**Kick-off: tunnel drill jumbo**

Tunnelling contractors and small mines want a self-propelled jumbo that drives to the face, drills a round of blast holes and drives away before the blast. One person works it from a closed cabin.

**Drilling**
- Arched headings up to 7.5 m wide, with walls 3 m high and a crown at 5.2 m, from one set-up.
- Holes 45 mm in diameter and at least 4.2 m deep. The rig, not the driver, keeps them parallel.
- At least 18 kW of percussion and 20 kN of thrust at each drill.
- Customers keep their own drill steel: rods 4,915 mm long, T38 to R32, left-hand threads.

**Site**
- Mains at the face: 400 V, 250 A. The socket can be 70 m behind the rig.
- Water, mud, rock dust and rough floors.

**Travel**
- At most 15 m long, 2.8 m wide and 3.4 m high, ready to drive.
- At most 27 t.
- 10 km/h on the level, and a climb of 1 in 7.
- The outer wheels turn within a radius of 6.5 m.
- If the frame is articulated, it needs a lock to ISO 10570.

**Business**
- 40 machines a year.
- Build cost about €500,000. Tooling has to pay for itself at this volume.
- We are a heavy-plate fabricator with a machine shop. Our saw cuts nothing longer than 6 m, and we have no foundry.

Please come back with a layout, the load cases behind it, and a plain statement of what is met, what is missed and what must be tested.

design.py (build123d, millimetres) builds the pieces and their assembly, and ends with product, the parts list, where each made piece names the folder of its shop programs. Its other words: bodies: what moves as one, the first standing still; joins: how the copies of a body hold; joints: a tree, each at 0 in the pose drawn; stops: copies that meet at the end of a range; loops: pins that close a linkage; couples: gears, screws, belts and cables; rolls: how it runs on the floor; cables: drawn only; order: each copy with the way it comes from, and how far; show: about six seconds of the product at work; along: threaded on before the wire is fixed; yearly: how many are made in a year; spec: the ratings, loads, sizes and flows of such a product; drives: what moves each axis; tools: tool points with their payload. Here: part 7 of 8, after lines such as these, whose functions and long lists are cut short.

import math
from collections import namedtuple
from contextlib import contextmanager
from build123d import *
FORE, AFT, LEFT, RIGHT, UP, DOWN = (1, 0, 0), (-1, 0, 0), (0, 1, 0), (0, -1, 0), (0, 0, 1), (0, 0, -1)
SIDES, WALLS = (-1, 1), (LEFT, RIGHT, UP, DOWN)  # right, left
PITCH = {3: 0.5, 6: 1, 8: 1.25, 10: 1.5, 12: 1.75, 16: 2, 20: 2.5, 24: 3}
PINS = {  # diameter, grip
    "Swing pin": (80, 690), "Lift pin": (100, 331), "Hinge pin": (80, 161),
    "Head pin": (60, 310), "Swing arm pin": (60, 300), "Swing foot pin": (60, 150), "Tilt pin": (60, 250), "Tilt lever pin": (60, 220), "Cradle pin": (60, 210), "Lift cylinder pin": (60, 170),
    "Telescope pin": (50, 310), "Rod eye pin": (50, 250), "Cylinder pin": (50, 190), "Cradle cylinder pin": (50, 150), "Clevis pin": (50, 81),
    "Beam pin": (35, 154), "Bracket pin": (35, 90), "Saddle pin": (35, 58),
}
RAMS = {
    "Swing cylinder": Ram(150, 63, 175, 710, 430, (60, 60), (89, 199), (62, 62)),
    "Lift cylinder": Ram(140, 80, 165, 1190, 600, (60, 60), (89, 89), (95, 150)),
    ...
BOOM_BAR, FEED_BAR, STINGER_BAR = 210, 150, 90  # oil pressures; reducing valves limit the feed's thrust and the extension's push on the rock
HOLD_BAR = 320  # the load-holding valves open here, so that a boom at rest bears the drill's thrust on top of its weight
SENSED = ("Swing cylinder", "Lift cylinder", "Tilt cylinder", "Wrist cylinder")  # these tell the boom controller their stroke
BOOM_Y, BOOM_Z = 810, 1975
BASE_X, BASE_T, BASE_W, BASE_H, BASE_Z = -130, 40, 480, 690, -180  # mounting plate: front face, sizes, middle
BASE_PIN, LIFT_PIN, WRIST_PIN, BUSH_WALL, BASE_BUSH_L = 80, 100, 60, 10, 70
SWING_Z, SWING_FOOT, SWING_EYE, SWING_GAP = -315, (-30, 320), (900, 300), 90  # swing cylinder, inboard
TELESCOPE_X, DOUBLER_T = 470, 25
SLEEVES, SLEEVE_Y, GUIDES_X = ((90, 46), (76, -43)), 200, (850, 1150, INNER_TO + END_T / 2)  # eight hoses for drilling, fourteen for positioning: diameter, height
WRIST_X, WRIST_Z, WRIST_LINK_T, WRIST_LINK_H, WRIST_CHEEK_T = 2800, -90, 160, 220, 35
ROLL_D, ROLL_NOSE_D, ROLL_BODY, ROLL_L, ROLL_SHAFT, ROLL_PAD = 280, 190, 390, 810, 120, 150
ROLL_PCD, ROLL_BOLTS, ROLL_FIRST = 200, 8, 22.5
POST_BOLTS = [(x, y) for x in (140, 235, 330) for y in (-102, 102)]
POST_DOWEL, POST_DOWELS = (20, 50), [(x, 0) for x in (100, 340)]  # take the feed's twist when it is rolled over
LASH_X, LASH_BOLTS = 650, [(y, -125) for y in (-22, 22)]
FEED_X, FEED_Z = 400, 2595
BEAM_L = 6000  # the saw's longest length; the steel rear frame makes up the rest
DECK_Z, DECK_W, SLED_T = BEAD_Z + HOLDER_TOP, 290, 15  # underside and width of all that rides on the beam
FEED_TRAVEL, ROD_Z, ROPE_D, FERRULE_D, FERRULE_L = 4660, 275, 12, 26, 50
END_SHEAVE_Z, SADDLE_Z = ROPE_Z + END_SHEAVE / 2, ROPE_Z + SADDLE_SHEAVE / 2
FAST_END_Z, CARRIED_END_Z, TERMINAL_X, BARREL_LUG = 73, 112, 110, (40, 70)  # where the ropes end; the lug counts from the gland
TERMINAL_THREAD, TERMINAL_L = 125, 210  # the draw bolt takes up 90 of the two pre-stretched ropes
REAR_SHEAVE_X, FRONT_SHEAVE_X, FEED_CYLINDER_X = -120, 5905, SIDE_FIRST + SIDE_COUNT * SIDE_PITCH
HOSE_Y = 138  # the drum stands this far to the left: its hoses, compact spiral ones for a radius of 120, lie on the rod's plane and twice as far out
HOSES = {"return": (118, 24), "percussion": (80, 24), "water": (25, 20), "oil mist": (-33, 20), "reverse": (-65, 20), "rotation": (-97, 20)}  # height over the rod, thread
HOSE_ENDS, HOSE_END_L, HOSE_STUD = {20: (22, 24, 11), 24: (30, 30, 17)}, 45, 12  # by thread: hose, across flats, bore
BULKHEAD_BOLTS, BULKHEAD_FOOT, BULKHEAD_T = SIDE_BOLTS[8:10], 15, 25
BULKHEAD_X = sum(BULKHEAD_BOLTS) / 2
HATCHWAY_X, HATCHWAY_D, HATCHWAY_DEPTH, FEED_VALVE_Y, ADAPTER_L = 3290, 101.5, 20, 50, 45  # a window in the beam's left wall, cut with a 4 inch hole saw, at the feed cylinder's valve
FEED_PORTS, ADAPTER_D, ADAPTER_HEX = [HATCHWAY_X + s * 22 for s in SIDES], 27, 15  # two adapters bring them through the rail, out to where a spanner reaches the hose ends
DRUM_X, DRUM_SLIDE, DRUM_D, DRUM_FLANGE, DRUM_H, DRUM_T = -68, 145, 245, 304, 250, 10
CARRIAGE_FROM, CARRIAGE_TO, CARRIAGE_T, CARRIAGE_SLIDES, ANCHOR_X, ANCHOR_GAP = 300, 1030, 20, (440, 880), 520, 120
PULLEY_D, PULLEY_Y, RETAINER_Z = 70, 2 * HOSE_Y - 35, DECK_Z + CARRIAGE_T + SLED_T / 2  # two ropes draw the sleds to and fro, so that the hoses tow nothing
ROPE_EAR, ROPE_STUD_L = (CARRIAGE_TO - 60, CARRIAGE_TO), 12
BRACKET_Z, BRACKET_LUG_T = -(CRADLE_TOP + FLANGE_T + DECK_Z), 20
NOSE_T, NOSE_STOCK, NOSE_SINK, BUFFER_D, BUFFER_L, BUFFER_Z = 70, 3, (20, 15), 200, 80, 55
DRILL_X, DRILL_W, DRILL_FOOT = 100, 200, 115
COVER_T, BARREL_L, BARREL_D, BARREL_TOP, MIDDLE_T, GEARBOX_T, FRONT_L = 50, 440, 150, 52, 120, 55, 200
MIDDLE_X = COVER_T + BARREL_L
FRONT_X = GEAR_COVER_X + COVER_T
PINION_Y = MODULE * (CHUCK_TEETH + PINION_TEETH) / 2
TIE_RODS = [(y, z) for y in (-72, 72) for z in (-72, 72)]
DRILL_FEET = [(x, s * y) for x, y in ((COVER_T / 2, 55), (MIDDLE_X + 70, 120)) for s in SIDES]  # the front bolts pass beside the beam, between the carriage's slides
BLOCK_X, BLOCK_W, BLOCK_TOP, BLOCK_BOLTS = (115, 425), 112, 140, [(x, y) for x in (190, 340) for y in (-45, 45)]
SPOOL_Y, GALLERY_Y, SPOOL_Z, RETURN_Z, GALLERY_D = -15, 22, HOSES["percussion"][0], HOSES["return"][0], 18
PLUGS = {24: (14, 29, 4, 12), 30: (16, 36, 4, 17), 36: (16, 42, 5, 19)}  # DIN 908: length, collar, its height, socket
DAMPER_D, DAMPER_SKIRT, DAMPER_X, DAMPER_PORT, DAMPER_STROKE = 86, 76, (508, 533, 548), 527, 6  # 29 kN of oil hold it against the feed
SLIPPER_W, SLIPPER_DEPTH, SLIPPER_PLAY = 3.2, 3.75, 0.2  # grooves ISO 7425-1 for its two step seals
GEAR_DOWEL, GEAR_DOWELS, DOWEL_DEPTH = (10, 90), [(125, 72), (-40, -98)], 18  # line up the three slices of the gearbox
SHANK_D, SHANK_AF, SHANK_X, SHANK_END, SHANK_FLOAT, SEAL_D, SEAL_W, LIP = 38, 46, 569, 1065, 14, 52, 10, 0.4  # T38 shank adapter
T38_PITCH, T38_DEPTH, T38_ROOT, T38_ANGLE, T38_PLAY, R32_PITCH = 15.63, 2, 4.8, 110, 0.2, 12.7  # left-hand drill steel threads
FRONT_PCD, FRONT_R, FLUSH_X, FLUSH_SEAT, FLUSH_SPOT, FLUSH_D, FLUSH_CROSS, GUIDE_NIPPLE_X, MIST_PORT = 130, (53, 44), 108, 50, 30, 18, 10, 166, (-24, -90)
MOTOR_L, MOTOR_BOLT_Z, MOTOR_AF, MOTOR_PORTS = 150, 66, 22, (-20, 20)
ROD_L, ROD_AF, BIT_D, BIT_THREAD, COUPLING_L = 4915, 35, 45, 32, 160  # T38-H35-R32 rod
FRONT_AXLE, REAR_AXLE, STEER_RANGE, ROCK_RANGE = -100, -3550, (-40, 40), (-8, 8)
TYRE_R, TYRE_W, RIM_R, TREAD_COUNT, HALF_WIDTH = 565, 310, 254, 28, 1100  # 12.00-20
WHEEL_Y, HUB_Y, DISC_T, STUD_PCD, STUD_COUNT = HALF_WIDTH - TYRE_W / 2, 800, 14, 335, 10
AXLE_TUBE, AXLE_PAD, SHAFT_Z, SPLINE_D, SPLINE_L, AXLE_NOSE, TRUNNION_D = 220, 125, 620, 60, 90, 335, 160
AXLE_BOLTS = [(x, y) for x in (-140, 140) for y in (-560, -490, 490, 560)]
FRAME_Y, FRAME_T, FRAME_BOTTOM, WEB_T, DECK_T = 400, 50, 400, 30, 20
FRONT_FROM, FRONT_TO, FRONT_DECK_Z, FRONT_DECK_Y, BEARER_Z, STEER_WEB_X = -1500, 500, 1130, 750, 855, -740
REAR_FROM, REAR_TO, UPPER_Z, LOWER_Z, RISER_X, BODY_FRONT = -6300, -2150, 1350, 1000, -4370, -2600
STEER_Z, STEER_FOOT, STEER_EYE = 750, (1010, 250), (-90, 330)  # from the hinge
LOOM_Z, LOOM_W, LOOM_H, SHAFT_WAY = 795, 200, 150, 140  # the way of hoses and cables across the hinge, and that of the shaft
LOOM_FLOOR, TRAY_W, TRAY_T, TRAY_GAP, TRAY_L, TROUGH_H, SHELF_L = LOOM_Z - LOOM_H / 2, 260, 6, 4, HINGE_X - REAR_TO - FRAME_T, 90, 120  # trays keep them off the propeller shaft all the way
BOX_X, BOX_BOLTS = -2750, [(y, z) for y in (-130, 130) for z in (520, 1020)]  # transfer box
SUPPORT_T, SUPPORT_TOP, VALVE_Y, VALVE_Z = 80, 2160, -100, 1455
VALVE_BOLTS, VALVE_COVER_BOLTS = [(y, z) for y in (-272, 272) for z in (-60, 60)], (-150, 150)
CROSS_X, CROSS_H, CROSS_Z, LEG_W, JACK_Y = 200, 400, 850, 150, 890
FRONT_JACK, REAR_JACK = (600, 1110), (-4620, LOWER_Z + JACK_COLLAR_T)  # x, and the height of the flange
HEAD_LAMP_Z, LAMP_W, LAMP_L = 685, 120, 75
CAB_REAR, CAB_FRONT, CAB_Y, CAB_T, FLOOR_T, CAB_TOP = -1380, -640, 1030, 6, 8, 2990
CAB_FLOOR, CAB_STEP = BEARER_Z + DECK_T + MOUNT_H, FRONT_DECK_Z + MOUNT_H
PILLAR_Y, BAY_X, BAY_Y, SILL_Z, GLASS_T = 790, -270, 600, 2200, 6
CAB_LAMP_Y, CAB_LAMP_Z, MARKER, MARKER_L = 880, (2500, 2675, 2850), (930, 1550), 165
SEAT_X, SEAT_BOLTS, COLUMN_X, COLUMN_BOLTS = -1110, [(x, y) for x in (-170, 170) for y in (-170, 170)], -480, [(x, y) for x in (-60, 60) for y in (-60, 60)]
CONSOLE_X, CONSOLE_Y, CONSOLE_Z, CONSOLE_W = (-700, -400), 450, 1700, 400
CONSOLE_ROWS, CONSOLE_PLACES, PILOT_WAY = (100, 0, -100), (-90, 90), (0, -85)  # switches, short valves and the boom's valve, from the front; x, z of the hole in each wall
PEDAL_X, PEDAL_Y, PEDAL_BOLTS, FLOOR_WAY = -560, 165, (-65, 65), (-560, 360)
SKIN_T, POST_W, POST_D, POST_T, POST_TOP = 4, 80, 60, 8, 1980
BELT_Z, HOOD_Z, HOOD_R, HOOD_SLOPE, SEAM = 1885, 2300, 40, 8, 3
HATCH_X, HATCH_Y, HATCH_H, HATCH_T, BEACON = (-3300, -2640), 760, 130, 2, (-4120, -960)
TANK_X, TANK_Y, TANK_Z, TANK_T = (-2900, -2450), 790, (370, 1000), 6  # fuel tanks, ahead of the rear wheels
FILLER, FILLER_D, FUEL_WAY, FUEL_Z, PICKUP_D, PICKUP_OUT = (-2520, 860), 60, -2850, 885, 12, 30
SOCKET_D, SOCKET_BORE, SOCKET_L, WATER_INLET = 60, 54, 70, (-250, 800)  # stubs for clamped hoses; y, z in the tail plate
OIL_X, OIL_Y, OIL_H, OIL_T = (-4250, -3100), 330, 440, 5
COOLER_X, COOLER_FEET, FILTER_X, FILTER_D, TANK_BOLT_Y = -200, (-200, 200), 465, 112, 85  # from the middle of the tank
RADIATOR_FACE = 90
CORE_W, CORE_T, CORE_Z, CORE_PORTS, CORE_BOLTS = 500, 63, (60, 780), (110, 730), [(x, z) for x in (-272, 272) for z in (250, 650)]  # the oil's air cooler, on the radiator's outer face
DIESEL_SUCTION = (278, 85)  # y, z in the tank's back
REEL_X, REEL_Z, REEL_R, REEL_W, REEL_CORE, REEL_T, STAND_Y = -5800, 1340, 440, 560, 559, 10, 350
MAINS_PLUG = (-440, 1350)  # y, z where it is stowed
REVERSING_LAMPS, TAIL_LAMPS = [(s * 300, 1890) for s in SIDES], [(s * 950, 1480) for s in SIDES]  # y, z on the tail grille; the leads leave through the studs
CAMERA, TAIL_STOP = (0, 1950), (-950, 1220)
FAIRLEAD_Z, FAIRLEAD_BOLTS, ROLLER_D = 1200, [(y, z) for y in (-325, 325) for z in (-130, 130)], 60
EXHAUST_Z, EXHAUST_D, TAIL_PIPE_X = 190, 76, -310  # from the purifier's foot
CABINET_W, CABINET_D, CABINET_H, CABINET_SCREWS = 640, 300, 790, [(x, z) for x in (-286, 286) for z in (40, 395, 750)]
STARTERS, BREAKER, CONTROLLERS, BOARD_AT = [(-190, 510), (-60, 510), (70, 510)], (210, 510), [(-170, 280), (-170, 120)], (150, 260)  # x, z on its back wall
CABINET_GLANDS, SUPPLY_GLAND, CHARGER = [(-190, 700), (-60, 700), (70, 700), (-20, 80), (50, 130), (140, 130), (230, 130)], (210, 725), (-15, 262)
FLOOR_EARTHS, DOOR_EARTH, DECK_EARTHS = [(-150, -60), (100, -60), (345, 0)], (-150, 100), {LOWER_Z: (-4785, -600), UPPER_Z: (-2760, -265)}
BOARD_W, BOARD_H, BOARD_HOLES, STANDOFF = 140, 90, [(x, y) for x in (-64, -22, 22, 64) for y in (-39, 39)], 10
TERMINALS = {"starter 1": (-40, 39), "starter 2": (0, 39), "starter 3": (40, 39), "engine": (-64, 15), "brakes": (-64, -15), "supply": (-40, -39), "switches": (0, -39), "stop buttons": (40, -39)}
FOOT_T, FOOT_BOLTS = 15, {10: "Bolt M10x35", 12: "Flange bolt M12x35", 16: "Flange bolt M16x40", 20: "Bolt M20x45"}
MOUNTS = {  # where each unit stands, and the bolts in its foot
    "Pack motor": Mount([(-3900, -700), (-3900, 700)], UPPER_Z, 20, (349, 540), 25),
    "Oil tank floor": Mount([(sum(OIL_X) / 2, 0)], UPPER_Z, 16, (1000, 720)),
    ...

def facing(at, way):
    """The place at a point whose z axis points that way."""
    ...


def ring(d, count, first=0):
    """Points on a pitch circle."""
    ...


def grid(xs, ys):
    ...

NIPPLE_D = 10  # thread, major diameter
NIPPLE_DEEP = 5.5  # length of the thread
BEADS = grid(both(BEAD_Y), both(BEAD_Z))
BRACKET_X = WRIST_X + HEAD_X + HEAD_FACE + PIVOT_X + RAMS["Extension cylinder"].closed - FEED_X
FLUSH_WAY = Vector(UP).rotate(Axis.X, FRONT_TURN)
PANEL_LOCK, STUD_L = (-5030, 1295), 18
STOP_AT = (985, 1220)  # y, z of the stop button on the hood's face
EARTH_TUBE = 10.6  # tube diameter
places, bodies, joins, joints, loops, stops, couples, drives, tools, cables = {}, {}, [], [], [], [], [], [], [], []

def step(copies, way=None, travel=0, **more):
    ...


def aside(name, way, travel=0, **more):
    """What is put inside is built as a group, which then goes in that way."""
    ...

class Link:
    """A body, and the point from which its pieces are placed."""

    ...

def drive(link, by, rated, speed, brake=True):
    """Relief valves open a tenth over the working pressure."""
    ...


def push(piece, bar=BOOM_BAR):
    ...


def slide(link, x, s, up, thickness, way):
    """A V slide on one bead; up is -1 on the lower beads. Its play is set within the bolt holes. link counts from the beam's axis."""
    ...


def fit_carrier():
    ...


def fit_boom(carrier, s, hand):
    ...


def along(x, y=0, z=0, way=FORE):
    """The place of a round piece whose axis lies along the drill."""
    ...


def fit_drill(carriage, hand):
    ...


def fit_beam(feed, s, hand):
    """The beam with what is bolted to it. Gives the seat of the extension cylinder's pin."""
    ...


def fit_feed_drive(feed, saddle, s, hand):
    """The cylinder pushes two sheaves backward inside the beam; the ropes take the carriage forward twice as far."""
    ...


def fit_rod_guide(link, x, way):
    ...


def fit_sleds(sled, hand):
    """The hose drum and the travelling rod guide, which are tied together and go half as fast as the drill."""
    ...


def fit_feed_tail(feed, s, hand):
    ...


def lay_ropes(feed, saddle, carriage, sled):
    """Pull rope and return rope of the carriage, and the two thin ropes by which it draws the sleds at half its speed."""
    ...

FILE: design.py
def fit_feed(cradle, extension, s, hand):
    """The feed is built aside, and slid into its cradle from the front."""
    stroke = RAMS["Extension cylinder"].stroke
    feed = cradle.child(f"{hand} extension", "slide", (RAMS["Extension cylinder"].closed - BRACKET_X, 0, -BRACKET_Z), FORE, (0, stroke))
    carriage = feed.child(f"{hand} feed", "slide", (0, 0, 0), FORE, (0, FEED_TRAVEL))
    saddle = feed.child(f"{hand} saddle", "slide", (FEED_CYLINDER_X - RAMS["Feed cylinder"].closed, 0, SADDLE_Z), AFT, (0, FEED_TRAVEL / 2))
    sled = feed.child(f"{hand} drum sled", "slide", (0, 0, 0), FORE, (0, FEED_TRAVEL / 2))
    with aside(f"{hand} feed beam", FORE, 4700):
        seat = fit_beam(feed, s, hand)
        pair = fit_feed_drive(feed, saddle, s, hand)
        with aside(f"{hand} carriage", AFT, 1400):
            with aside(f"{hand} carriage plates", None):
                plate = carriage.put("Carriage plate", (0, 0, DECK_Z))
                for k in SIDES:
                    carriage.put("Rope anchor", (ANCHOR_X + k * (ANCHOR_GAP + CARRIAGE_T) / 2, 0, DECK_Z), DOWN, weld=[plate])
                    carriage.put("Rope ferrule", facing((ANCHOR_X + k * ANCHOR_GAP / 2, 0, CARRIED_END_Z), (-k, 0, 0)), DOWN, 40)
                fork = carriage.put("Drill plate", (0, 0, DECK_Z + CARRIAGE_T), UP)
                for x, way in zip(ROPE_EAR, (AFT, FORE)):
                    carriage.put("Rope stud", facing((x, PULLEY_Y - PULLEY_D / 2, RETAINER_Z), way), way, 20)
                for x, k in grid(CARRIAGE_SLIDES, SIDES):
                    slide(carriage, x, k, 1, CARRIAGE_T + SLED_T, DOWN)
            with aside(f"{hand} rock drill", UP, 300):
                spindle = fit_drill(carriage, hand)
            carriage.bolts("Flange bolt M16x40", DOWN, [(DRILL_X + x, y, DECK_Z + CARRIAGE_T) for x, y in DRILL_FEET[:2]])
            carriage.bolts("Flange bolt M16x55", DOWN, [(DRILL_X + x, y, DECK_Z) for x, y in DRILL_FEET[2:]])
        fit_sleds(sled, hand)
        nose = feed.put("Nose piece", (BEAM_L, 0, 0), FORE, 100)
        feed.bolts("Screw M12x80", FORE, [(BEAM_L + NOSE_T - NOSE_SINK[1], y, z) for y, z in BEADS])
        fit_rod_guide(feed, BEAM_L + NOSE_T, FORE)
        feed.put("Nose buffer", (BEAM_L + NOSE_T, 0, BUFFER_Z), FORE, 60)
    feed.pin(*seat)
    fit_feed_tail(feed, s, hand)
    step([spindle.add("Coupling", along(SHANK_END))], FORE, 100, lead=-T38_PITCH, at=list(spindle.origin))
    spindle.put("Drill rod", (SHANK_END, 0, 0), FORE, ROD_L + 50)
    bit = spindle.put("Drill bit", (SHANK_END + ROD_L, 0, 0), FORE, 60)
    lay_ropes(feed, saddle, carriage, sled)

    stops.extend({"joint": feed.name, "at": end, "between": extension} for end in (0, stroke))
    stops.extend({"joint": saddle.name, "at": end, "between": pair} for end in (0, FEED_TRAVEL / 2))
    stops.append({"joint": carriage.name, "at": FEED_TRAVEL, "between": [fork, nose]})
    couples.extend({"follows": link.name, "drive": carriage.name, "ratio": 0.5, "cable": True} for link in (saddle, sled))
    drive(feed, extension, push("Extension cylinder", STINGER_BAR), 150)
    drive(carriage, pair, round(0.87 * push("Feed cylinder", FEED_BAR) / 2, -3), 500)  # halved by the ropes, less friction
    tools.append({"on": bit, "at": spindle.at(SHANK_END + ROD_L + 65, 0, 0), "payload_kg": 15})  # a 127 mm reamer with its pilot


front, rear, tyres = fit_carrier()
for s, hand in zip(SIDES, ("right", "left")):
    fit_feed(*fit_boom(front, s, hand), s, hand)


# ---------------------------------------------------------------- cables and hoses
def rounded(d, route):
    """The way along corners, which are rounded; a link among them carries those that follow it."""
    corners = []
    for item in route:
        if isinstance(item, Link):
            link = item
        else:
            corners.append((link.name, Vector(link.at(item))))
    legs = [b - a for (_, a), (_, b) in zip(corners, corners[1:])]
    halves = [0, *(math.tan(math.radians(a.get_angle(b)) / 2) for a, b in zip(legs, legs[1:])), 0]
    room = [0.98 * leg.length / (a + b or 1) for leg, a, b in zip(legs, halves, halves[1:])]
    point = lambda k, leg, along: [corners[k][0], [round(v, 1) for v in corners[k][1] + leg.normalized() * along], [round(v, 4) for v in leg.normalized()]]
    through = [point(0, legs[0], 0)]
    for k in range(1, len(legs)):
        tangent = halves[k] * min(7 * d, room[k - 1], room[k])
        start = point(k, legs[k - 1], -tangent)
        through += [start] * (k == 1 or math.dist(start[1], through[-1][1]) > d / 2) + [point(k, legs[k], tangent)]
    return [*through, point(-1, legs[-1], 0)]


def lay(d, *route, finish="black rubber"):
    cables.append({"d": d, "finish": finish, "through": rounded(d, route)})


def hand_of(link, s):
    """Gives points whose y counts to that side."""
    return lambda *points: [link, *[(x, s * y, z) for x, y, z in points]]


def lay_drill_hoses(feed, drill, sled):
    """From the drill round the drum to the bulkhead, and from there into the boom's sleeve."""
    block_end, motor_end, low, flush = BLOCK_X[0] - HOSE_END_L, MIDDLE_X - MOTOR_L - HOSE_END_L, HOSES["rotation"][0], FRONT_X + FLUSH_X
    routes = {
        "return": [(block_end, SPOOL_Y, RETURN_Z), (20, SPOOL_Y, RETURN_Z)],
        "percussion": [(block_end, GALLERY_Y, SPOOL_Z), (20, GALLERY_Y, SPOOL_Z)],
        "water": [FLUSH_WAY * (FLUSH_SEAT + HOSE_END_L) + (flush, 0, 0), (flush, 128, 128), (300, 128, 128), (150, 135, 25), (-20, 135, 25)],
        "oil mist": [(MIDDLE_X - HOSE_END_L, *MIST_PORT), (300, MIST_PORT[0], low), (-25, MIST_PORT[0], low)],
        "reverse": [(motor_end, PINION_Y, MOTOR_PORTS[1]), (200, PINION_Y, MOTOR_PORTS[1]), (135, 135, low), (75, 24, low), (-25, 24, low)],
        "rotation": [(motor_end, PINION_Y, MOTOR_PORTS[0]), (250, PINION_Y, MOTOR_PORTS[0]), (180, 115, low), (100, 0, low), (-25, 0, low)],
    }
    for name, (z, thread) in HOSES.items():
        d, level, face = HOSE_ENDS[thread][0], ROD_Z + z, BULKHEAD_T / 2 + HOSE_END_L
        wrap = [(sled, (DRUM_X, 0), AFT), (sled, (DRUM_X - HOSE_Y, HOSE_Y), LEFT), (sled, (DRUM_X, 2 * HOSE_Y), FORE), (feed, (BULKHEAD_X - face, 2 * HOSE_Y), FORE)]
        way = rounded(d, [drill, *routes[name], (-75 if name == "water" else -95, 0, z), (DRUM_X - DRILL_X + 5, 0, z)])
        cables.append({"d": d, "finish": "black rubber", "through": way + [[link.name, link.at(*point, level), list(heading)] for link, point, heading in wrap]})
        lay(d, feed, (BULKHEAD_X + face, 2 * HOSE_Y, level), (BULKHEAD_X + 150, 2 * HOSE_Y, level), (SLEEVE_END[0] - 90, *SLEEVE_END[1:]), SLEEVE_END)


SLEEVE_END, LOOP_X = (3350, 350, ROD_Z), 5300  # on the feed; the nose of the loop, 4.7 m long, that follows extension and roll


def lay_boom_hoses(s, hand):
    """On the boom y counts inboard, on the feed to the left. Each thin line is a twin hose, and each thinnest the lead of a stroke sensor."""
    on = lambda body, side=-s: hand_of(Link(f"{hand} {body}" if body else front.name, (0, s * BOOM_Y, BOOM_Z)), side)
    base, boom, inner, roll, cradle = map(on, ("", "lift", "telescope", "roll", "cradle tilt"))
    feed, drill = Link(f"{hand} extension", (FEED_X, s * BOOM_Y, FEED_Z)), Link(f"{hand} feed", (FEED_X + DRILL_X, s * BOOM_Y, FEED_Z + ROD_Z))
    bank, top = BOOM_Y - s * VALVE_Y, VALVE_Z + 85 - BOOM_Z
    first, second, third = GUIDES_X
    (drilling, high), (positioning, low) = SLEEVES
    rise = lambda port, y, z: [*base((-100, bank - port, top), (-100, bank - port, z)), *boom((180 + y, y, 245), (first - 100, y, SLEEVE_Y))]
    # Each sleeve joins the boom over its pivots, with slack for the swing. Between the second and the third guide it hangs in a loop of 2.5 m, for the telescope.
    left, z = SLEEVE_END[1], FEED_Z + SLEEVE_END[2] - BOOM_Z
    lay(drilling, *rise(85 - 25 * s, high, 340), *boom((1710, high, SLEEVE_Y), (1500, 730, 260)), *inner((2180, 780, -520), (2170, SLEEVE_Y, high), (2930, SLEEVE_Y, high)),
        *on("wrist swing", 1)((3250, left, z - 570)), *on("extension", 1)((LOOP_X, left, z - 570), (LOOP_X, left, z)), feed, SLEEVE_END)
    lay(positioning, *rise(180 - 25 * s, low, 250), *boom((1955, low, SLEEVE_Y), (1735, 560, 260)), *inner((1990, 790, -770), (2350, SLEEVE_Y, low), (third + 60, SLEEVE_Y, low)))
    lay(54, *inner((third + 60, SLEEVE_Y, low), (2800, SLEEVE_Y, low)), *roll((3150, 560, -330), (3830, 400, 35), (3830, 70, 35)))  # six of its hoses go on
    lay(16, *base((-68, bank - 240, top), (-68, bank - 240, top + 260)), *on("swing barrel")((170, 530, SWING_Z + 140), (170, 530, SWING_Z), (170, 435, SWING_Z)))
    lay(16, *boom((first - 20, -85, 160), (700, -110, 160), (TELESCOPE_X, -125, 170), (TELESCOPE_X, 0, 170), (TELESCOPE_X, 0, 71), (615, 0, 71)))
    lay(16, *boom((second + 20, 100, 160), (1300, 175, 130)), *on("lift barrel")((1440, 175, -186), (1440, 25, -186)))
    lay(16, *inner((third - 20, 150, -80), (2480, 150, -120), (2400, 150, -250)), *on("tilt barrel")((2205, 140, -410), (2205, 25, -410)))
    lay(16, *inner((third - 20, 145, 90), (2480, 135, 90), (2460, 130, 180)), *on("wrist barrel")((2440, -385, 150), (2440, -385, WRIST_Z + 25)))
    lay(6, *base((-68, bank - 255, top), (-68, bank - 255, top + 200)), *on("swing barrel")((80, 470, SWING_Z + 80), (80, 470, SWING_Z), (80, 405, SWING_Z)))
    lay(6, *boom((second + 20, 115, 150), (1330, 200, 110)), *on("lift barrel")((1540, 160, -270), (1540, 82, -270)))
    lay(6, *inner((third - 20, 135, -95), (2480, 125, -130), (2400, 125, -230)), *on("tilt barrel")((2290, 120, -330), (2290, 62, -330)))
    lay(6, *inner((third - 20, 135, 105), (2500, 125, 110), (2480, 120, 200)), *on("wrist barrel")((2465, -390, 170), (2465, -390, WRIST_Z + 25)))
    lay(16, *roll((3930, 70, 35), (3930, 190, 35)), *on("cradle barrel")((3845, 190, 170), (3845, 25, 145)))
    lay(16, *roll((3970, 20, 35), (4070, 20, 35), (4070, 220, 120)), *cradle((4070, 220, 400), (4070, 70, 400), (4070, 25, 378)))
    for x, turn in zip(FEED_PORTS, (3170, 3200)):
        lay(HOSE_ENDS[20][0], feed, SLEEVE_END, (turn, left + 30, SLEEVE_END[2]), (turn, left + 30, 0), (x, left - 110, 0), (x, FEED_VALVE_Y + ADAPTER_L + HOSE_END_L, 0))
    lay_drill_hoses(feed, drill, Link(f"{hand} drum sled", feed.origin))


def over_hinge(y, upper=True):
    """A lane over the trays and through the windows on both sides of the hinge, from the rear. The three thick hoses lie below, and the others on them."""
    z = LOOM_FLOOR + (72 if upper else 26)
    return [(-2240, y, z), front, (-640, y, z)]


def under_console(row, y):
    """From a unit's foot down to the height of the holes in the console's walls."""
    x = sum(CONSOLE_X) / 2 + CONSOLE_ROWS[row]
    return [front, (x, y, CONSOLE_Z), (x, y, CONSOLE_Z + PILOT_WAY[1])]


def lay_carrier_hoses():
    bank_x, under, deck = BASE_X - BASE_T + 70, VALVE_Z - 60, FRONT_DECK_Z + 20
    to_bank = lambda y, upper, end: [*over_hinge(y, upper), (-480, end, 930 + 55 * upper), (bank_x, end, 930 + 55 * upper), (bank_x, end, under)]
    way_x, way_z = sum(CONSOLE_X) / 2, CONSOLE_Z + PILOT_WAY[1]
    valve = rear.moved(*MOUNTS["Carrier valve"].at[0], LOWER_Z + 150)
    port = lambda x, y, rise: [valve, (x, y, 0), (x, y, rise), rear]
    for s, hand in zip(SIDES, ("right", "left")):
        r, f = hand_of(rear, s), hand_of(front, s)
        lay(50, *r((-3250, 700, 1770), (-3250, 700, 2000), (-3010, 285, 2000), (-3010, 285, 1180), (-2590, 230, 1180), (-2430, 230, 790)), *to_bank(s * 55, False, s * 80 - 30))  # pressure
        lay(70, *r((-3250, OIL_Y + SOCKET_L, 1450), (-3250, 650, 1450)))  # suction
        lay(25, *r((-4100, 50, 1130), (-3000, 50, 1160), (-2400, 50, 1160), (-2400, 50, 1026)))  # drive circuit
        lay(16, *r((FUEL_WAY, TANK_Y - TANK_T - PICKUP_OUT, FUEL_Z), (FUEL_WAY, 300, FUEL_Z), (-2960, 270, 1110), (-4330, 250, 1110), (-4440, 262, 1050), (-4555, 266, 1050), (-4555, 210, 1050)))  # fuel
        lay(16, front, (bank_x, s * 180 + VALVE_Y, under), (bank_x, s * 180 + VALVE_Y, 1290), *f((60, 300, 1195), (60, 520, 1195), (470, 560, deck), (FRONT_JACK[0], 720, deck), (FRONT_JACK[0], JACK_Y - 35, FRONT_JACK[1] + 35)))
        sleeve = f((way_x, CONSOLE_Y - 160, way_z))
        lay(44, *sleeve, *f((way_x, 130, way_z), (-340, 130, 1678), (-120, 130, 1678), (-120, 130, VALVE_Z + 85)))  # the pilot hoses of fourteen levers
        for row, dy in grid((1, 2), CONSOLE_PLACES):
            lay(20, *under_console(row, s * (CONSOLE_Y + dy)), *sleeve)
        lay(14, *f((COLUMN_X - 43, 14, 1280), (-620, 14, 1280), (-620, 14, 1020), (-790, 110, 950), (-800, 145, 830)),
            *hand_of(Link(f"{hand} steering barrel"), s)((-1000, 188, STEER_Z + 85), (-1000, 188, STEER_Z + 25)))
    lay(50, rear, (-3565, 0, 1920), (sum(OIL_X) / 2 + FILTER_X - 66, 0, 1880))  # cooler to filter
    lay(50, rear, (-4185, 0, 1920), (-4400, 0, 1920), (-4400, 260, 2130), (-2962, 333, 2130), (-2962, 333, 1180), (-2600, 320, 1180), (-2420, 320, 800), *to_bank(0, False, -30))  # return
    lay(22, rear, (-2780, -400, 1730), (-2780, -400, 1900), (-2968, -362, 1900), (-2968, -362, 1200), (-2560, -360, 1200), (-2380, -360, 830), *to_bank(-78, True, -230))  # oil mist
    lay(12, rear, (-2780, -612, 1600), (-2780, -468, 1600))  # air to the lubricator
    lay(40, rear, (REAR_FROM + WEB_T + SOCKET_L, *WATER_INLET), (-5500, -300, WATER_INLET[1]), (-4440, -300, WATER_INLET[1]), (-4440, -300, 2130), (-4130, 0, 2130), (-4130, 0, 1990))  # water to the cooler,
    lay(40, rear, (-3620, 0, 1990), (-3620, 0, 2150), (-2820, 480, 2150), (-2820, 480, 1640), (-2820, 655, 1640))  # to the pump,
    lay(32, rear, (-2820, 655, 1570), (-2820, 380, 1570), (-2850, 200, 1760), (-2950, -320, 1760), (-2950, -320, 1200), (-2600, -310, 1200), (-2450, -290, 830), *to_bank(-46, True, -180))  # and to the valve bank
    lay(20, rear, (-5735, -830, 1380), (-5735, -830, 1900), (-5400, -620, 1950), (-3100, -730, 2080), (-2945, -730, 1900))  # air
    for x in (-5170, -5030):
        lay(45, rear, (x, 140, 1560), (x, 450, 1560), (x, 600, 1700), (x, 840, 1700))  # coolant
    lay(90, rear, (-4970, 290, 1430), (-5125, 290, 1430), (-5400, 670, 1220), (-5600, 800, LOWER_Z + EXHAUST_Z), finish="stainless steel")  # lagged exhaust pipe

    y, z = DIESEL_SUCTION[0], UPPER_Z + FOOT_T + DIESEL_SUCTION[1]
    lay(60, rear, (OIL_X[0] - SOCKET_L, y, z), (-4650, y, z), (-4650, y, 1225))  # the diesel's pumps: suction,
    lay(25, rear, (-4540, y, 1180), (-4330, y, 1230), (-4300, 100, 1135))  # charge to the drive pump,
    lay(32, rear, (-4600, y + 65, 1160), (-4600, 450, 1160), valve, (40, -60, -50))  # and working oil to the carrier's valve
    lay(32, valve, (75, -30, -60), rear, (-4440, 620, 1090), (-4440, 160, 1420), (-4330, 150, 1200), (-2450, 150, 1200), (-2450, 150, 820), *to_bank(10, True, 125))  # booms, front jacks and steering
    core, inlet, outlet = rear.moved(*MOUNTS["Radiator"].at[0], LOWER_Z).moved(CORE_W / 2 + 20, RADIATOR_FACE + CORE_T / 2, 0), *CORE_PORTS
    lay(25, rear, (-4280, 140, 1150), (-4350, 210, 1290), (-4460, 360, 1300), (-4640, 480, 1290), valve, (-20, -150, -60), (-20, -60, -60))  # hot oil flushed from the drive circuit joins the valve's return,
    lay(32, valve, (-75, 0, -70), (-215, 0, -70), core, (140, 0, inlet), (0, 0, inlet))  # which goes through the air cooler
    lay(32, core, (0, 0, outlet), (200, 0, outlet), rear, (-4590, 615, 1900), (-4150, 200, 1920), (-4150, 70, 1920))  # and on through the water cooler
    lay(16, *port(-15, 35, 110), (REAR_JACK[0], JACK_Y, 1260), (REAR_JACK[0], JACK_Y, REAR_JACK[1] + 45))
    lay(16, *port(15, -35, 215), (-4480, 450, 1365), (-4480, -600, 1365), (REAR_JACK[0], -JACK_Y, 1260), (REAR_JACK[0], -JACK_Y, REAR_JACK[1] + 45))
    lay(16, *port(-50, -35, 380), (-5200, 600, 1560), (REEL_X, 520, 1600), (REEL_X, 520, REEL_Z + 75))  # reel motor
    lay(16, *port(-50, 35, 260), (-5080, 730, 1410))  # fan motor
    lay(12, valve, (75, 30, -110), rear, (-4420, 680, 1040), (-4420, 330, 1040), (-4150, 200, 1040), (-4000, 200, 700), Link("axle rocking"), (-3800, 330, TYRE_R), (REAR_AXLE - 110, 330, TYRE_R))  # rear brakes
    lay(22, *port(50, 35, 90), (-4410, 660, 1270), (-4410, 330, 1270), (-4300, 195, 1210), (-2900, 195, 1260), (-2380, 170, 1260), (-2380, 170, 830), *over_hinge(42),
        (FLOOR_WAY[0], FLOOR_WAY[1] - 16, 1000), (FLOOR_WAY[0], FLOOR_WAY[1] - 16, 1480), (way_x, CONSOLE_Y - 130, way_z - 20))  # its pilot hoses, and the brake pedal's
    lay(12, front, (FLOOR_WAY[0], FLOOR_WAY[1] - 30, 1290), (-360, 300, 1235), (-360, PEDAL_Y, 1235), (PEDAL_X + 40, PEDAL_Y, 1235))
    lay(12, front, (PEDAL_X, PEDAL_Y - 35, 1230), (-600, 0, 1230), (-600, 0, 1050), (-400, 220, 1020), (bank_x, 220, 1020), (bank_x, 220, TYRE_R + 165))  # front brakes
    lay(14, front, (-640, 0, LOOM_Z + 50), (-640, 0, 1320), (COLUMN_X - 45, 0, 1320))  # oil for the steering


def lay_cables():
    cabinet = rear.moved(*MOUNTS["Cabinet floor"].at[0], LOWER_Z + FOOT_T)
    wall = CABINET_D / 2 - CAB_T
    up = lambda x, z, y, gland=CABINET_GLANDS[0], out=125: [cabinet, (x, wall - out, z + 72), (x, wall - out, gland[1]), (x, y, gland[1]), rear]
    lay(45, rear, (REEL_X - REEL_R + 50, -100, FAIRLEAD_Z), (-6620, -100, FAIRLEAD_Z), (-6660, -330, 900), (-6380, MAINS_PLUG[0], 900), (-6380, MAINS_PLUG[0], MAINS_PLUG[1] - 130))
    lay(45, *up(*BREAKER, 360, SUPPLY_GLAND, 145), (-5100, -480, 1900), (REEL_X, -520, 1900), (REEL_X, -520, REEL_Z + 100))
    lay(32, *up(*STARTERS[1], 310), (-5190, -550, 1990), (-4400, -700, 1950), (-3880, -700, 1950))
    lay(32, *up(*STARTERS[2], 420), (-5060, 500, 1990), (-4400, 700, 1950), (-3880, 700, 1950))
    lay(16, *up(STARTERS[0][0] - 9, STARTERS[0][1], 330), (-5540, -530, 1715), (-5950, -830, 1500), (-5950, -830, 1290))
    lay(16, *up(STARTERS[0][0] + 9, STARTERS[0][1], 500), (-5000, 600, 2050), (-3150, 730, 2100), (-3100, 730, 1900), (-2950, 730, 1900))
    for k, ((x, z), d, lanes) in enumerate(zip(STARTERS, (14, 12, 12), ((115,), (100, 115, 130), (100, 115, 130)))):  # one cable to the twin starter, three cores to each other
        for y in (wall - lane for lane in lanes):
            lay(d, cabinet, (BREAKER[0] + 25 - 30 * k, y, z - 72), (BREAKER[0] + 25 - 30 * k, y, z - 170 + 20 * k), (x, y, z - 170 + 20 * k), (x, y, z - 72))
    lay(8, cabinet, (BREAKER[0] - 40, wall - 40, BREAKER[1] - 72), (BREAKER[0] - 40, wall - 40, 385), (CHARGER[0], wall - 40, 385), (CHARGER[0], wall - 40, CHARGER[1] + 72))

    face = wall - STANDOFF - 1.6
    board = lambda x, z, out=50: [cabinet, (BOARD_AT[0] + x, face, BOARD_AT[1] + z), (BOARD_AT[0] + x, face - out, BOARD_AT[1] + z)]
    out = lambda k, name, dx=0: [*board(TERMINALS[name][0] + dx, TERMINALS[name][1]), (CABINET_GLANDS[k][0], face - 50, CABINET_GLANDS[k][1]), (CABINET_GLANDS[k][0], 240, CABINET_GLANDS[k][1]), rear]
    for k, (x, z) in enumerate(STARTERS, 1):
        lay(5, *board(*TERMINALS[f"starter {k}"], 70), (x + 35, face - 70, z - 170 + 20 * k), (x + 35, face - 70, z - 72))
    for (x, z), name in zip(CONTROLLERS, ("engine", "brakes")):
        lay(6, *board(*TERMINALS[name], 70), (x + 40, face - 70, z), (x + 40, wall - 50, z))
    x, z = CABINET_GLANDS[3]
    lay(12, cabinet, (x, wall - 62, CHARGER[1] - 72), (x, wall - 62, z), (x, 270, z), rear, (-4700, -560, 1500), (-4420, -215, 1850), (-4320, 245, 1850), (-2765, 245, 1890), (-2765, 380, 1700), (-2765, 380, 1480))  # to the battery's fuse
    lay(12, *out(4, "supply"), (-4700, -600, 1500), (-4400, -250, 1870), (-4300, 220, 1870), (-2830, 220, 1870), (-2830, 450, 1700), (-2830, 450, 1480))  # from the battery's fuse
    lay(12, *out(5, "switches"), (-4900, -420, 1200), (-4800, -420, 1300), (-4800, -210, 1300))  # engine
    lay(16, rear, (-2715, -80, 1605), (-2715, -80, 1690), (-2715, 180, 1690), (-2715, 180, 1605))
    lay(16, rear, (-2985, 180, 1605), (-2985, 180, 1700), (-2830, 270, 1700), (-2830, 270, 1430), (-2830, 360, 1430))
    lay(16, rear, (-2800, 400, 1480), (-2800, 400, 1700), (-2900, 170, 1850), (-4400, 150, 1850), (-4400, 100, 1550), (-4520, 100, 1550))  # starter
    lug = lambda x, y, z, way: [Vector(x, y, z + EARTH_TUBE / 2) + Vector(way) * k for k in (31, 70)]
    lay(10, rear, *lug(*DECK_EARTHS[UPPER_Z], UPPER_Z, AFT), (-2880, -250, 1680), (-2985, -80, 1680), (-2985, -80, 1605))  # the batteries' minus
    for route in ([*lug(*FLOOR_EARTHS[1], 0, FORE), (BREAKER[0] + 50, wall - 125, 300), (BREAKER[0] + 50, wall - 125, BREAKER[1] - 72)],  # earth of the supply, the door and the frame
                  [*lug(*FLOOR_EARTHS[0], 0, FORE), (70, -110, 50), (-20, -CABINET_D / 2 + 3, DOOR_EARTH[1]), (DOOR_EARTH[0] + 31, -CABINET_D / 2 + 3, DOOR_EARTH[1])],
                  [*lug(*FLOOR_EARTHS[2], 0, LEFT), (FLOOR_EARTHS[2][0], 120, 55), rear, *lug(*DECK_EARTHS[LOWER_Z], LOWER_Z, RIGHT)[::-1]]):
        lay(10, cabinet, *route, finish="#9ab82a plastic")
    near, far = (CONSOLE_Y + y for y in CONSOLE_PLACES)  # the display and the switch panel on the left, the stop button and the boom controller on the right
    way_x, way_z, middle = sum(CONSOLE_X) / 2, CONSOLE_Z + PILOT_WAY[1], (CAB_TOP + CAB_STEP + FLOOR_T) / 2
    unit = lambda y, dx=0, dy=0, drop=0: [front, (way_x + CONSOLE_ROWS[0] + dx, y + dy, CONSOLE_Z), (way_x + CONSOLE_ROWS[0] + dx, y + dy, way_z - drop)]
    floor = lambda dx, dy, s=1: [(FLOOR_WAY[0] + dx, s * (FLOOR_WAY[1] + dy), z) for z in (1000, 1400)]
    across = lambda z: [(-340, near - 60, z), (-340, 60 - near, z)]
    lay(14, *out(6, "stop buttons"), (-4500, -560, 1130), (-4400, -270, 1230), (-2650, -150, 1230), (-2300, -150, 1120), (-2230, -140, 840), (-2195, -20, 840), front, (-680, -20, 840), *floor(12, 10), *unit(near)[:0:-1])  # cabin loom
    lay(12, rear, (-2705, 400, 1420), (-2660, 400, 1420), (-2660, 330, 1500), (-2560, 300, 1480), (-2330, 230, 1200), (-2300, 170, 830), *over_hinge(68), *floor(-8, 14), *unit(far, 0, 0, 110)[:0:-1])  # from the battery's fuse
    lay(8, *unit(near, 13, 0, 20), *across(way_z - 20), *unit(-near, 0, 0, 20)[:0:-1])  # stop button
    lay(6, *unit(near, 0, -13, 60), (-340, near - 60, 1500), (-340, -PEDAL_Y, 1235), (PEDAL_X + 40, -PEDAL_Y, 1235))  # accelerator
    lay(8, *unit(far, 13, 0, 40), *across(way_z - 40), *unit(-far, 0, 0, 40)[:0:-1])  # supply of the boom controller
    lay(14, *unit(-far, -12), (way_x + 12, -near + 60, way_z - 29), (way_x + 12, -110, way_z - 29), (-330, -98, 1655), (-100, -98, 1655), (-100, -98, VALVE_Z + 85))  # its loom to the bank's valves, and on to the sensors
    for s in SIDES:
        f = hand_of(front, s)
        start = lambda k: [*unit(far, 5 - 9 * k, 10 * s, 55 + 10 * k), *across(way_z - 55 - 10 * k) * (s < 0)]
        wall_hole = lambda k: f((way_x + 12 * k, far + 30, way_z - 20), (way_x + 12 * k, far + 150, way_z - 20), (-720, PILLAR_Y - 50, 1700 + 20 * k), (-720, PILLAR_Y + 40, middle + 5 * k), (-590, PILLAR_Y + 40, middle + 5 * k))
        lay(8, *start(1), *wall_hole(1), *f((-590, PILLAR_Y + 80, 2300), (-590, PILLAR_Y + 80, CAB_LAMP_Z[0] - LAMP_W / 2)))
        lay(6, *start(0), *wall_hole(-1), *f((-450, PILLAR_Y + 30, 1900), (-450, PILLAR_Y + 30, MARKER[1]), (-450, MARKER[0] - 36, MARKER[1])))
        for a, b in zip(CAB_LAMP_Z, CAB_LAMP_Z[1:]):
            lay(8, *f((-590, PILLAR_Y + 80, a + LAMP_W / 2), (-590, PILLAR_Y + 80, b - LAMP_W / 2)))
        lay(8, *start(2), *floor(22, -8, s)[::-1], *f((450, 330, 900), (450, 330, 580), (600, 400, 580), (600, 785, 580), (740, 785, HEAD_LAMP_Z), (740, JACK_Y - LAMP_W / 2, HEAD_LAMP_Z)))
    lay(8, *out(5, "switches", 10), (-4700, -620, 1500), (-4400, -960, 2150), (*BEACON, 2150), (*BEACON, HOOD_Z - 10))
    lay(8, *out(5, "switches", -10), (-4700, -640, 1800), (-4400, -500, 2200), (-2660, 830, 2150), (-2640, 850, 1450), (-2560, 850, 1400), (-2560, 850, STOP_AT[1]), (-2560, STOP_AT[0] - 36, STOP_AT[1]))
    inside, fork = REAR_FROM + 45, (REAR_FROM + 120, -150, 1960)
    lay(12, rear, fork, (-5500, -250, 2000), (-4480, -250, 1950), (-4480, -235, 1420), (-4400, -235, 1248), (-2650, -180, 1248), (-2330, -185, 1130), (-2260, -130, 840), (-2195, 2, 840), front, (-680, 2, 840),
        *floor(12, -12), *unit(far, -14, 0, 100)[:0:-1])  # tail loom, from the switch panel
    lay(6, *unit(far, 0, -13, 15), *unit(near, 0, 13, 15)[:0:-1])  # the camera's pair goes on to the display
    for y, z in (*REVERSING_LAMPS, *TAIL_LAMPS, CAMERA):
        end = REAR_FROM - SKIN_T + (12 - DOUBLER_T if (y, z) in REVERSING_LAMPS else STUD_L)
        lay(6, rear, fork, (inside, y, 1995), (inside, y, z), (end, y, z))
    lay(8, *out(6, "stop buttons", -5), (-5500, -640, 1700), (inside, -640, 1600), (inside, *TAIL_STOP), (REAR_FROM - SKIN_T, *TAIL_STOP))
    lay(6, *out(4, "supply", 3), (-5500, -600, 1600), (REEL_X, -580, 1600), (REEL_X, -580, REEL_Z + 100))  # limit switch of the cable reel
    lay(6, *out(6, "stop buttons", 5), (-4500, -580, 1130), (-4400, -255, 1200), (-2620, -100, 1200), (-2620, -100, 1080))  # drive motor's solenoid
    lay(6, *out(5, "switches", 5), (-4860, -600, 1400), (-4860, -600, 1960), (-4960, 895, 1940), (-4960, 895, 1790))  # coolant level and fan valve
    for x, y, z in ((sum(OIL_X) / 2 + FILTER_X, 0, 1910), (-2820, -730, 2030), (-2820, 730, 2040), (-2780, -350, 1670)):  # switches on filter, receiver and water pump; lubricator
        lay(6, *out(4, "supply", -3), (-4700, -600, 1900), (-4400, -420, 2170), (x, y, 2170), (x, y, z))


for s, hand in zip(SIDES, ("right", "left")):
    lay_boom_hoses(s, hand)
lay_carrier_hoses()
lay_cables()


# ---------------------------------------------------------------- materials and bought parts
ORANGE, GREY, WHITE, YELLOW, BLACK, SILVER = "#f05a1a paint", "#7b7e80 paint", "white paint", "#f2c200 paint", "#1e1f21 paint", "#c4c7ca paint"
S355, ALLOY, BRONZE, ALUMINIUM, ACETAL = "structural steel S355", "alloy steel 42CrMo4", "phosphor bronze", "aluminium 6061-T6", "acetal (POM)"
pieces = {}


def made(material, finish, *names):
    pieces.update({name: {"folder": name.lower().replace(" ", "_"), "material": material, "finish": finish} for name in names})


def bought(name, what, finish, kg, threads=(), material="steel"):
    pieces[name] = {"bought": what, "material": material, "finish": finish, "grams": round(kg * 1000), **({"threads": list(threads)} if threads else {})}

def threads(d, depth, way, points, male=False, pitch=None):
    """Threads that begin at the points, on faces that look that way."""
    return [{"male": male, "d": d, "pitch": pitch or PITCH[d], "from": list(Vector(p)), "to": list(Vector(p) - Vector(way) * depth)} for p in points]


def stud(length, d=10, pitch=None):
    return threads(d, length, UP, [(0, 0, 0)], True, pitch)


for name in places:
    kind, _, size = name.rpartition(" ")
    if standard := {"Bolt": "ISO4017", "Screw": "ISO4762", "Nut": "ISO7040", "O-ring": "ORING"}.get(kind):
        pieces[name] = {"bought": f"{standard} {size}"}
    elif kind == "Flange bolt":
        d, length = map(int, size[1:].split("x"))
        bought(name, f"hex flange bolt M{d} x {length}, class 8.8, serrated, zinc plated, DIN 6921", "zinc steel", 6.2e-6 * d**2 * (length + 2.2 * d), stud(length, d))
for name, ram in RAMS.items():
    what = f"hydraulic cylinder {ram.bore}/{ram.rod} x {ram.stroke}, pin centres {ram.closed}, 350 bar, greased eyes, with load-holding valve set to {HOLD_BAR} bar" + " and 24 V stroke sensor" * (name in SENSED)
    length, room = ram.closed - sum(ram.necks), ram.bore / 2 + ram.stroke
    bought(name + " barrel", what, ORANGE, 6.2e-6 * (ram.tube**2 * length - ram.bore**2 * room - ram.rod**2 * (length - room)) + 6)  # with its eye and valve
    bought(name + " rod", what, "chrome", 6.2e-6 * (ram.rod**2 * ram.closed + 0.7 * ram.bore**3))
made(ALLOY, ORANGE, *PINS)
made(ALLOY, BLACK, "Beam pin")
made(S355, ORANGE, "Pin stop", "Pin cap 60", "Pin cap 100")
made(S355, BLACK, "Pin cap 35")
bought("Grease nipple", "grease nipple M10x1, DIN 71412 A, straight", "zinc steel", 0.006, stud(NIPPLE_DEEP, NIPPLE_D, 1))

made(S355, ORANGE, "Boom base", "Base lug", "Swing cylinder lug", "Swing link", "Swing arm", "Lift foot", "Outer tube", "Boom end", "Boom cheek", "Rear doubler",
     "Front doubler", "Lift lug", "Boom collar", "Inner tube", "Pin boss", "Wrist plate", "Wrist cheek", "Tilt foot", "Wrist link", "Tilt lever", "Wrist strut", "Wrist hoop",
     "Head plate", "Head flange", "Head lever", "Lashing eye", "Hose guide", "Hose keeper", "Scraper clamp", "Post foot", "Post core", "Post cheek", "Cradle side", "Cradle doubler", "Cradle flange", "Cradle floor", "Cradle web", "Cradle lug", "Cylinder strap")
made(BRONZE, "bronze", "Base bush", "Lift bush", "Wrist bush", "Wear pad", "Rear piston guide", "Front piston guide", "Shank guide")
made(ACETAL, "black plastic", "Slide piece", "Saddle shoe", "Rod guide")
made("rubber NBR", "black rubber", "Scraper")
made("stainless steel 304", "stainless steel", "Pad shim", "Bearing shim", *(f"Fork shim {d}" for d in (WRIST_PIN, BASE_PIN, LIFT_PIN)))
bought("Cradle bush", "flanged bush 60 x 80 x 39, case-hardened steel, with grease grooves, 150 MPa", "steel", 0.85)
bought("Lever bush", "plain bush 50 x 60 x 40, case-hardened steel, with grease grooves, 150 MPa", "steel", 0.27)
for name, (d, length) in (("Post dowel", POST_DOWEL), ("Gearbox dowel", GEAR_DOWEL)):
    bought(name, f"hardened parallel pin {d} m6 x {length}, ISO 8734", "steel", 6.2e-6 * d**2 * length)
ROLL = "helical hydraulic rotary actuator, 360 degrees, 18.6 kNm at 207 bar, with counterbalance valve"
bought("Roll shaft", ROLL, ORANGE, 80, threads(20, 32, AFT, [(0, y, z) for y, z in ring(ROLL_PCD, ROLL_BOLTS, ROLL_FIRST)]))
bought("Roll housing", ROLL, ORANGE, 180, threads(20, 32, UP, [(x, y, ROLL_PAD) for x, y in POST_BOLTS]) + threads(12, 30, FORE, [(LASH_X, y, z) for y, z in LASH_BOLTS]))

made(ALUMINIUM, "aluminium", "Feed beam")
made(ALUMINIUM, GREY, "Slide holder")
pieces["Flange bolt M16x25"]["finish"] = "blackened steel"  # the bolts along the beam are passivated black
made("stainless steel 304", "stainless steel", "Guide strip", "Saddle rail")
made(S355, "zinc steel", "Nut plate", "Sheave spacer", "Drum axle")
made("steel C45", "zinc steel", "End sheave", "Saddle sheave")
made(S355, ORANGE, "Rear flange", "Rear guard", "Bracket plate", "Bracket lug", "Drum sled", "Drum flange", "Carriage plate", "Drill plate", "Rope anchor", "Guide sled", "Guide post",
     "Bulkhead foot", "Hose bulkhead", "Tie bar", "Saddle plate")
made(S355, SILVER, "Rear cheek")
made(S355, BLACK, "Drum tube")
made("cast steel", ORANGE, "Nose piece")
bought("Sheave bush", "wrapped bush, steel with PTFE lining, 35 x 39 x 30", "bronze", 0.05)
bought("Drum bush", "flanged composite bush 40 x 44 x 26", "bronze", 0.06)
bought("Rope ferrule", "swaged ferrule for 12 mm rope", "zinc steel", 0.16)
bought("Rope terminal", "swaged terminal for 12 mm rope, female M16 with nylon locking insert", "zinc steel", 0.75, threads(16, TERMINAL_THREAD, DOWN, [(0, 0, 0)]))
bought("Rope stud", "swaged stud terminal for 5 mm rope, M8", "stainless steel", 0.04, stud(ROPE_STUD_L, 8))
PULLEY = "rope pulley 78 on a ball bearing, M10 stud"
bought("Pulley stud", PULLEY, "zinc steel", 0.06, stud(14))
bought("Pulley", PULLEY, "zinc steel", 0.4)
for name, thread in (("Small hose end", 20), ("Large hose end", 24)):
    bought(name, f"crimped hose end with swivel and sealing stud M{thread} x 1.5, 350 bar", "zinc steel", 0.008 * thread, stud(HOSE_STUD, thread, 1.5))
bought("Port adapter", "extension adapter M20 x 1.5, male and female, 45 long, with sealing ring, 350 bar", "zinc steel", 0.18, stud(HOSE_STUD, 20, 1.5) + threads(20, HOSE_STUD + 2, UP, [(0, 0, ADAPTER_L)], pitch=1.5))
pieces["Feed cylinder barrel"]["threads"] = threads(20, HOSE_STUD + 1, RIGHT, [(FEED_CYLINDER_X - x, -FEED_VALVE_Y, -SADDLE_Z) for x in FEED_PORTS], pitch=1.5)
bought("Nose buffer", "rubber buffer 200 x 80 with M20 stud", "black rubber", 3.6, threads(20, 35, FORE, [(0, 0, 0)], True), "rubber NR")

DRILL_GREY = "#3a3d42 paint"
made(S355, DRILL_GREY, "Back cover", "Middle housing", "Gear housing", "Gear cover")
made(ALLOY, DRILL_GREY, "Drill cylinder", "Valve block")
made("steel C45", "steel", "Transfer tube", "Seal retainer")
made("stainless steel 304", "stainless steel", "Front housing")
made("case-hardening steel 16MnCr5", "steel", "Impact piston", "Chuck", "Pinion", "Shank", "Spool", "Damper piston", "Damper sleeve", "Rotation bush", "Stop ring")
pieces["Side rod"] = {"bought": "ROD M16x720"}
pieces["Gear cover"]["threads"] = threads(16, COVER_T, AFT, [(0, y, z) for y, z in TIE_RODS])
TAPER, ORBITAL = "taper roller bearing 32013, 65 x 100 x 23", "orbital hydraulic motor 160 cm3, 340 Nm at 150 bar"
bought("Taper cone", TAPER, "steel", 0.42)
bought("Taper cup", TAPER, "steel", 0.22)
bought("Needle bearing", "needle bearing HK4020, 40 x 47 x 20", "steel", 0.06)
bought("Orbital motor", ORBITAL, BLACK, 8.5, threads(20, 14, AFT, [(-MOTOR_L, 0, z) for z in MOTOR_PORTS], pitch=1.5))
bought("Orbital shaft", ORBITAL, "steel", 1.5)
bought("Cup seal", "cup seal 38 x 52 x 10", "black rubber", 0.01, material="rubber NBR")
bought("Rear piston seal", "step seal 38 x 48 x 10, PTFE on an NBR ring, 15 m/s", "black rubber", 0.01, material="rubber NBR")
bought("Front piston seal", "step seal 45 x 55 x 10, PTFE on an NBR ring, 15 m/s", "black rubber", 0.01, material="rubber NBR")
for name, d in (("Skirt seal", DAMPER_SKIRT), ("Collar seal", DAMPER_D)):
    bought(name, f"piston step seal {d} x {d - 2 * SLIPPER_DEPTH} x {SLIPPER_W}, bronze-filled PTFE on an NBR ring, 400 bar, 15 m/s", "black rubber", 0.005, material="rubber NBR")
bought("Thrust rollers", "cylindrical roller and cage thrust bearing K 81210, 50 x 78 x 9, C 91 kN, C0 300 kN", "steel", 0.09)
bought("Circlip", "bore circlip DIN 472 52 x 2, groove 55 x 2.15", "stainless steel", 0.008, material="stainless spring steel 301")
pieces["Circlip"]["flexible"] = True
bought("Accumulator", "hydraulic diaphragm damper 0.2 l, 250 bar, nitrogen filled, M24 x 1.5", DRILL_GREY, 3, stud(10, 24, 1.5))
bought("Breather", "sintered breather M16 x 1.5", "brass", 0.03, stud(11, 16, 1.5), "brass")
for name, (d, (length, *_)) in zip(("Side plug", "Rear plug", "Front plug"), PLUGS.items()):
    bought(name, f"screw plug DIN 908 M{d} x 1.5 with sealing ring", "zinc steel", 1.2e-4 * d**2, stud(length, d, 1.5))
bought("Mist plug", "socket set screw M10 x 10, ISO 4026, with thread sealant", "blackened steel", 0.005, stud(10))
bought("Coupling", "drill steel coupling sleeve T38, left-hand", "blackened steel", 1.6, threads(SHANK_D, COUPLING_L / 2, UP, [(0, 0, COUPLING_L / 2)], False, T38_PITCH))
bought("Drill rod", "drifter rod T38-H35-R32, 4915 long", "blackened steel", 37, threads(SHANK_D, 90, AFT, [(0, 0, 0)], True, T38_PITCH) + threads(BIT_THREAD, 80, FORE, [(ROD_L, 0, 0)], True, R32_PITCH))
bought("Drill bit", "button bit 45 mm, R32", "#c9a227 paint", 0.8, threads(BIT_THREAD, 40, AFT, [(-40, 0, 0)], False, R32_PITCH))

made(S355, ORANGE, "Axle seat", "Front side", "Front bulkhead", "Steering web", "Hinge tongue", "Front steering lug", "Cross beam", "Front deck", "Boom support", "Cab bearer",
     "Bumper", "Bumper lid", "Lid wall", "Lid end", "Support gusset", "Jack leg", "Jack collar", "Jack guide", "Leg brace", "Jack foot", "Foot keeper", "Step hanger", "Rear bulkhead", "Rear side", "Gearbox web", "Axle web", "Tail plate",
     "Hinge fork", "Rear steering lug", "Upper deck", "Lower deck", "Deck bracket", "Rear skirt", "Side skirt", "Reel stand", "Tank bearer", "Fuel wall", "Fuel shell",
     "Fuel floor", "Fuel top", "Pickup tube", "Hose socket", "Long post", "Short post", "Axle bearer", "Front hood", "Rear hood", "Hood face", "Hatch", "Hatch end", "Marker box", "Marker face", "Reel drum",
     "Reel flange", "Oil tank floor", "Oil tank shell", "Oil tank end", "Oil tank back", "Latch keeper", "Tank pad", "Filter flange", "Support rib",
     "Support stay", "Deck girder", "Hose tray", "Hose trough", "Hose shelf", "Collar rib")
made(S355, GREY, "Rear panel", "Middle panel", "Arch panel", "Tail grille", "Valve cover", "Cabinet floor", "Cabinet shell", "Cabinet top", "Cabinet door", "Console", "Console side")
made(S355, BLACK, "Fender", "Fender wall", "Lamp pad", "Lamp plate", "Screen frame", "Quarter frame", "Cab sill", "Cab bay", "Wheel well")
made(S355, WHITE, "Cab floor", "Cab back", "Cab pillar", "Cab ceiling", "Cab roof", "Roof rim", "Cab door", "Number plate", "Mount washer")
made(S355, YELLOW, "Step tread", "Hand rail")
made(S355, "#c0281e paint", "Lock bar")
bought("Lock pin", "ball-lock pin 35 x 74 with push button, quenched and tempered", "zinc steel", 0.85)
made(BRONZE, "bronze", "Trunnion bush", "Thrust washer")
made("rubber EPDM", "black rubber", "Bumper pad", "Window seal", "Cabinet gasket")
made("FR4", "green", "Relay board")
AXLE = "planetary drive axle, 22 to 1, with fail-safe wet disc brakes, 20 t, driven by the hydraulic motor"
bought("Front axle", AXLE, BLACK, 520, threads(24, 45, UP, [(x, y, AXLE_PAD) for x, y in AXLE_BOLTS]))
bought("Rear axle", AXLE, BLACK, 514)
bought("Axle pinion", AXLE, "steel", 6)
bought("Wheel hub", AXLE, "#3a3d42 paint", 105, threads(20, 35, UP, [(x, y, 0) for x, y in ring(STUD_PCD, STUD_COUNT)]))
WHEEL = "wheel with mining tyre 12.00-20 on an 8.5-20 rim"
bought("Tyre", WHEEL, "black rubber", 125, material="rubber NR")
bought("Wheel rim", WHEEL, BLACK, 62)
bought("Transfer box", "transfer box, 2 to 1, with variable 160 cm3 axial piston drive motor, 400 bar", BLACK, 210,
       threads(20, 45, AFT, [(0, y, z - SHAFT_Z) for y, z in BOX_BOLTS]) + threads(12, 22, AFT, [(-80, y, z) for y, z in ring(100, 4, 45)]))
bought("Rear shaft", "propeller shaft, 3 kNm, with two universal joints, flange and sliding spline", BLACK, 14)
SHAFTS = "two-piece propeller shaft, 3 kNm, with 45 degree constant-velocity joint, centre bearing, three universal joints and sliding splines"
bought("Front shaft", SHAFTS, BLACK, 32)
bought("Centre shaft", SHAFTS, BLACK, 15)
bought("Plain bearing outer", "spherical plain bearing 80 x 120, PTFE lined, with wide inner ring", "steel", 1.4)
bought("Plain bearing inner", "spherical plain bearing 80 x 120, PTFE lined, with wide inner ring", "steel", 1.5)
JACK = "hydraulic cylinder 100/80 x 450, head flange, ball end 70, 250 bar, with lock valve"
bought("Jack barrel", JACK, ORANGE, 32)
bought("Jack rod", JACK, "chrome", 32)
bought("Valve bank", f"load-sensing valve bank for two booms, two drills and two jacks, pilot operated, with the feeds on the percussion pumps' inlets and reduced to {FEED_BAR} bar, with relief, reducing and inlet check valves, and four 24 V proportional valves", BLACK, 90, threads(8, 16, FORE, [(120, y, 0) for y in VALVE_COVER_BOLTS]))
bought("Work lamp", "LED work lamp 24 V 50 W, M10 stud", BLACK, 1.1, stud(12), "aluminium")
bought("Lamp lens", "LED work lamp 24 V 50 W, M10 stud", "white plastic", 0.1, material="PC")
bought("Marker lamp", "LED direction lamp 24 V 3 W, M10 stud", "#7a2e0a plastic", 0.15, stud(12), "PC")
bought("Beacon", "LED beacon 24 V 12 W, M10 stud", "#ff7a1a plastic", 0.6, stud(STUD_L), "PC")
bought("Tail lamp", "LED tail, brake and direction lamp with built-in reversing alarm of 102 dB, 24 V 8 W, hollow M10 stud", "#c0281e plastic", 0.45, stud(STUD_L), "PC")
bought("Camera", "reversing camera 24 V 3 W, IP69, hollow M10 stud", BLACK, 0.35, stud(STUD_L), "aluminium")
bought("Panel handle", "paddle handle for a slam latch, M10 stud", "black plastic", 0.5, stud(STUD_L))
bought("Door handle", "push-button handle for a slam latch, M10 stud", "black plastic", 0.5, stud(18))
LATCH = "slam latch with sprung bolt, 22 throw"
bought("Latch case", LATCH, BLACK, 0.7, threads(10, 15, DOWN, [(0, 0, 0)]))
bought("Latch bolt", LATCH, "zinc steel", 0.25)
bought("Filler", "weld-on filler neck 60 with vented cap", BLACK, 0.5)
bought("Hinge leaf", "weld-on door hinge 180, 90 degree stop", WHITE, 0.5)
bought("Hinge knuckle", "weld-on door hinge 180, 90 degree stop", WHITE, 0.35)
for names, what, finish in ((("Panel hinge", "Panel knuckle"), "weld-on hinge 180 for a flush door, 90 degree stop", GREY), (("Hatch hinge", "Hatch knuckle"), "weld-on torque hinge 180, 30 Nm, 90 degree stop", ORANGE)):
    for name, kg in zip(names, (0.5, 0.35)):
        bought(name, what, finish, kg)
bought("Cab mount", "captive cabin mount 104 x 55, rubber on a steel sleeve, used in pairs on an M24 through bolt and a plate of 20", "black rubber", 1.1)
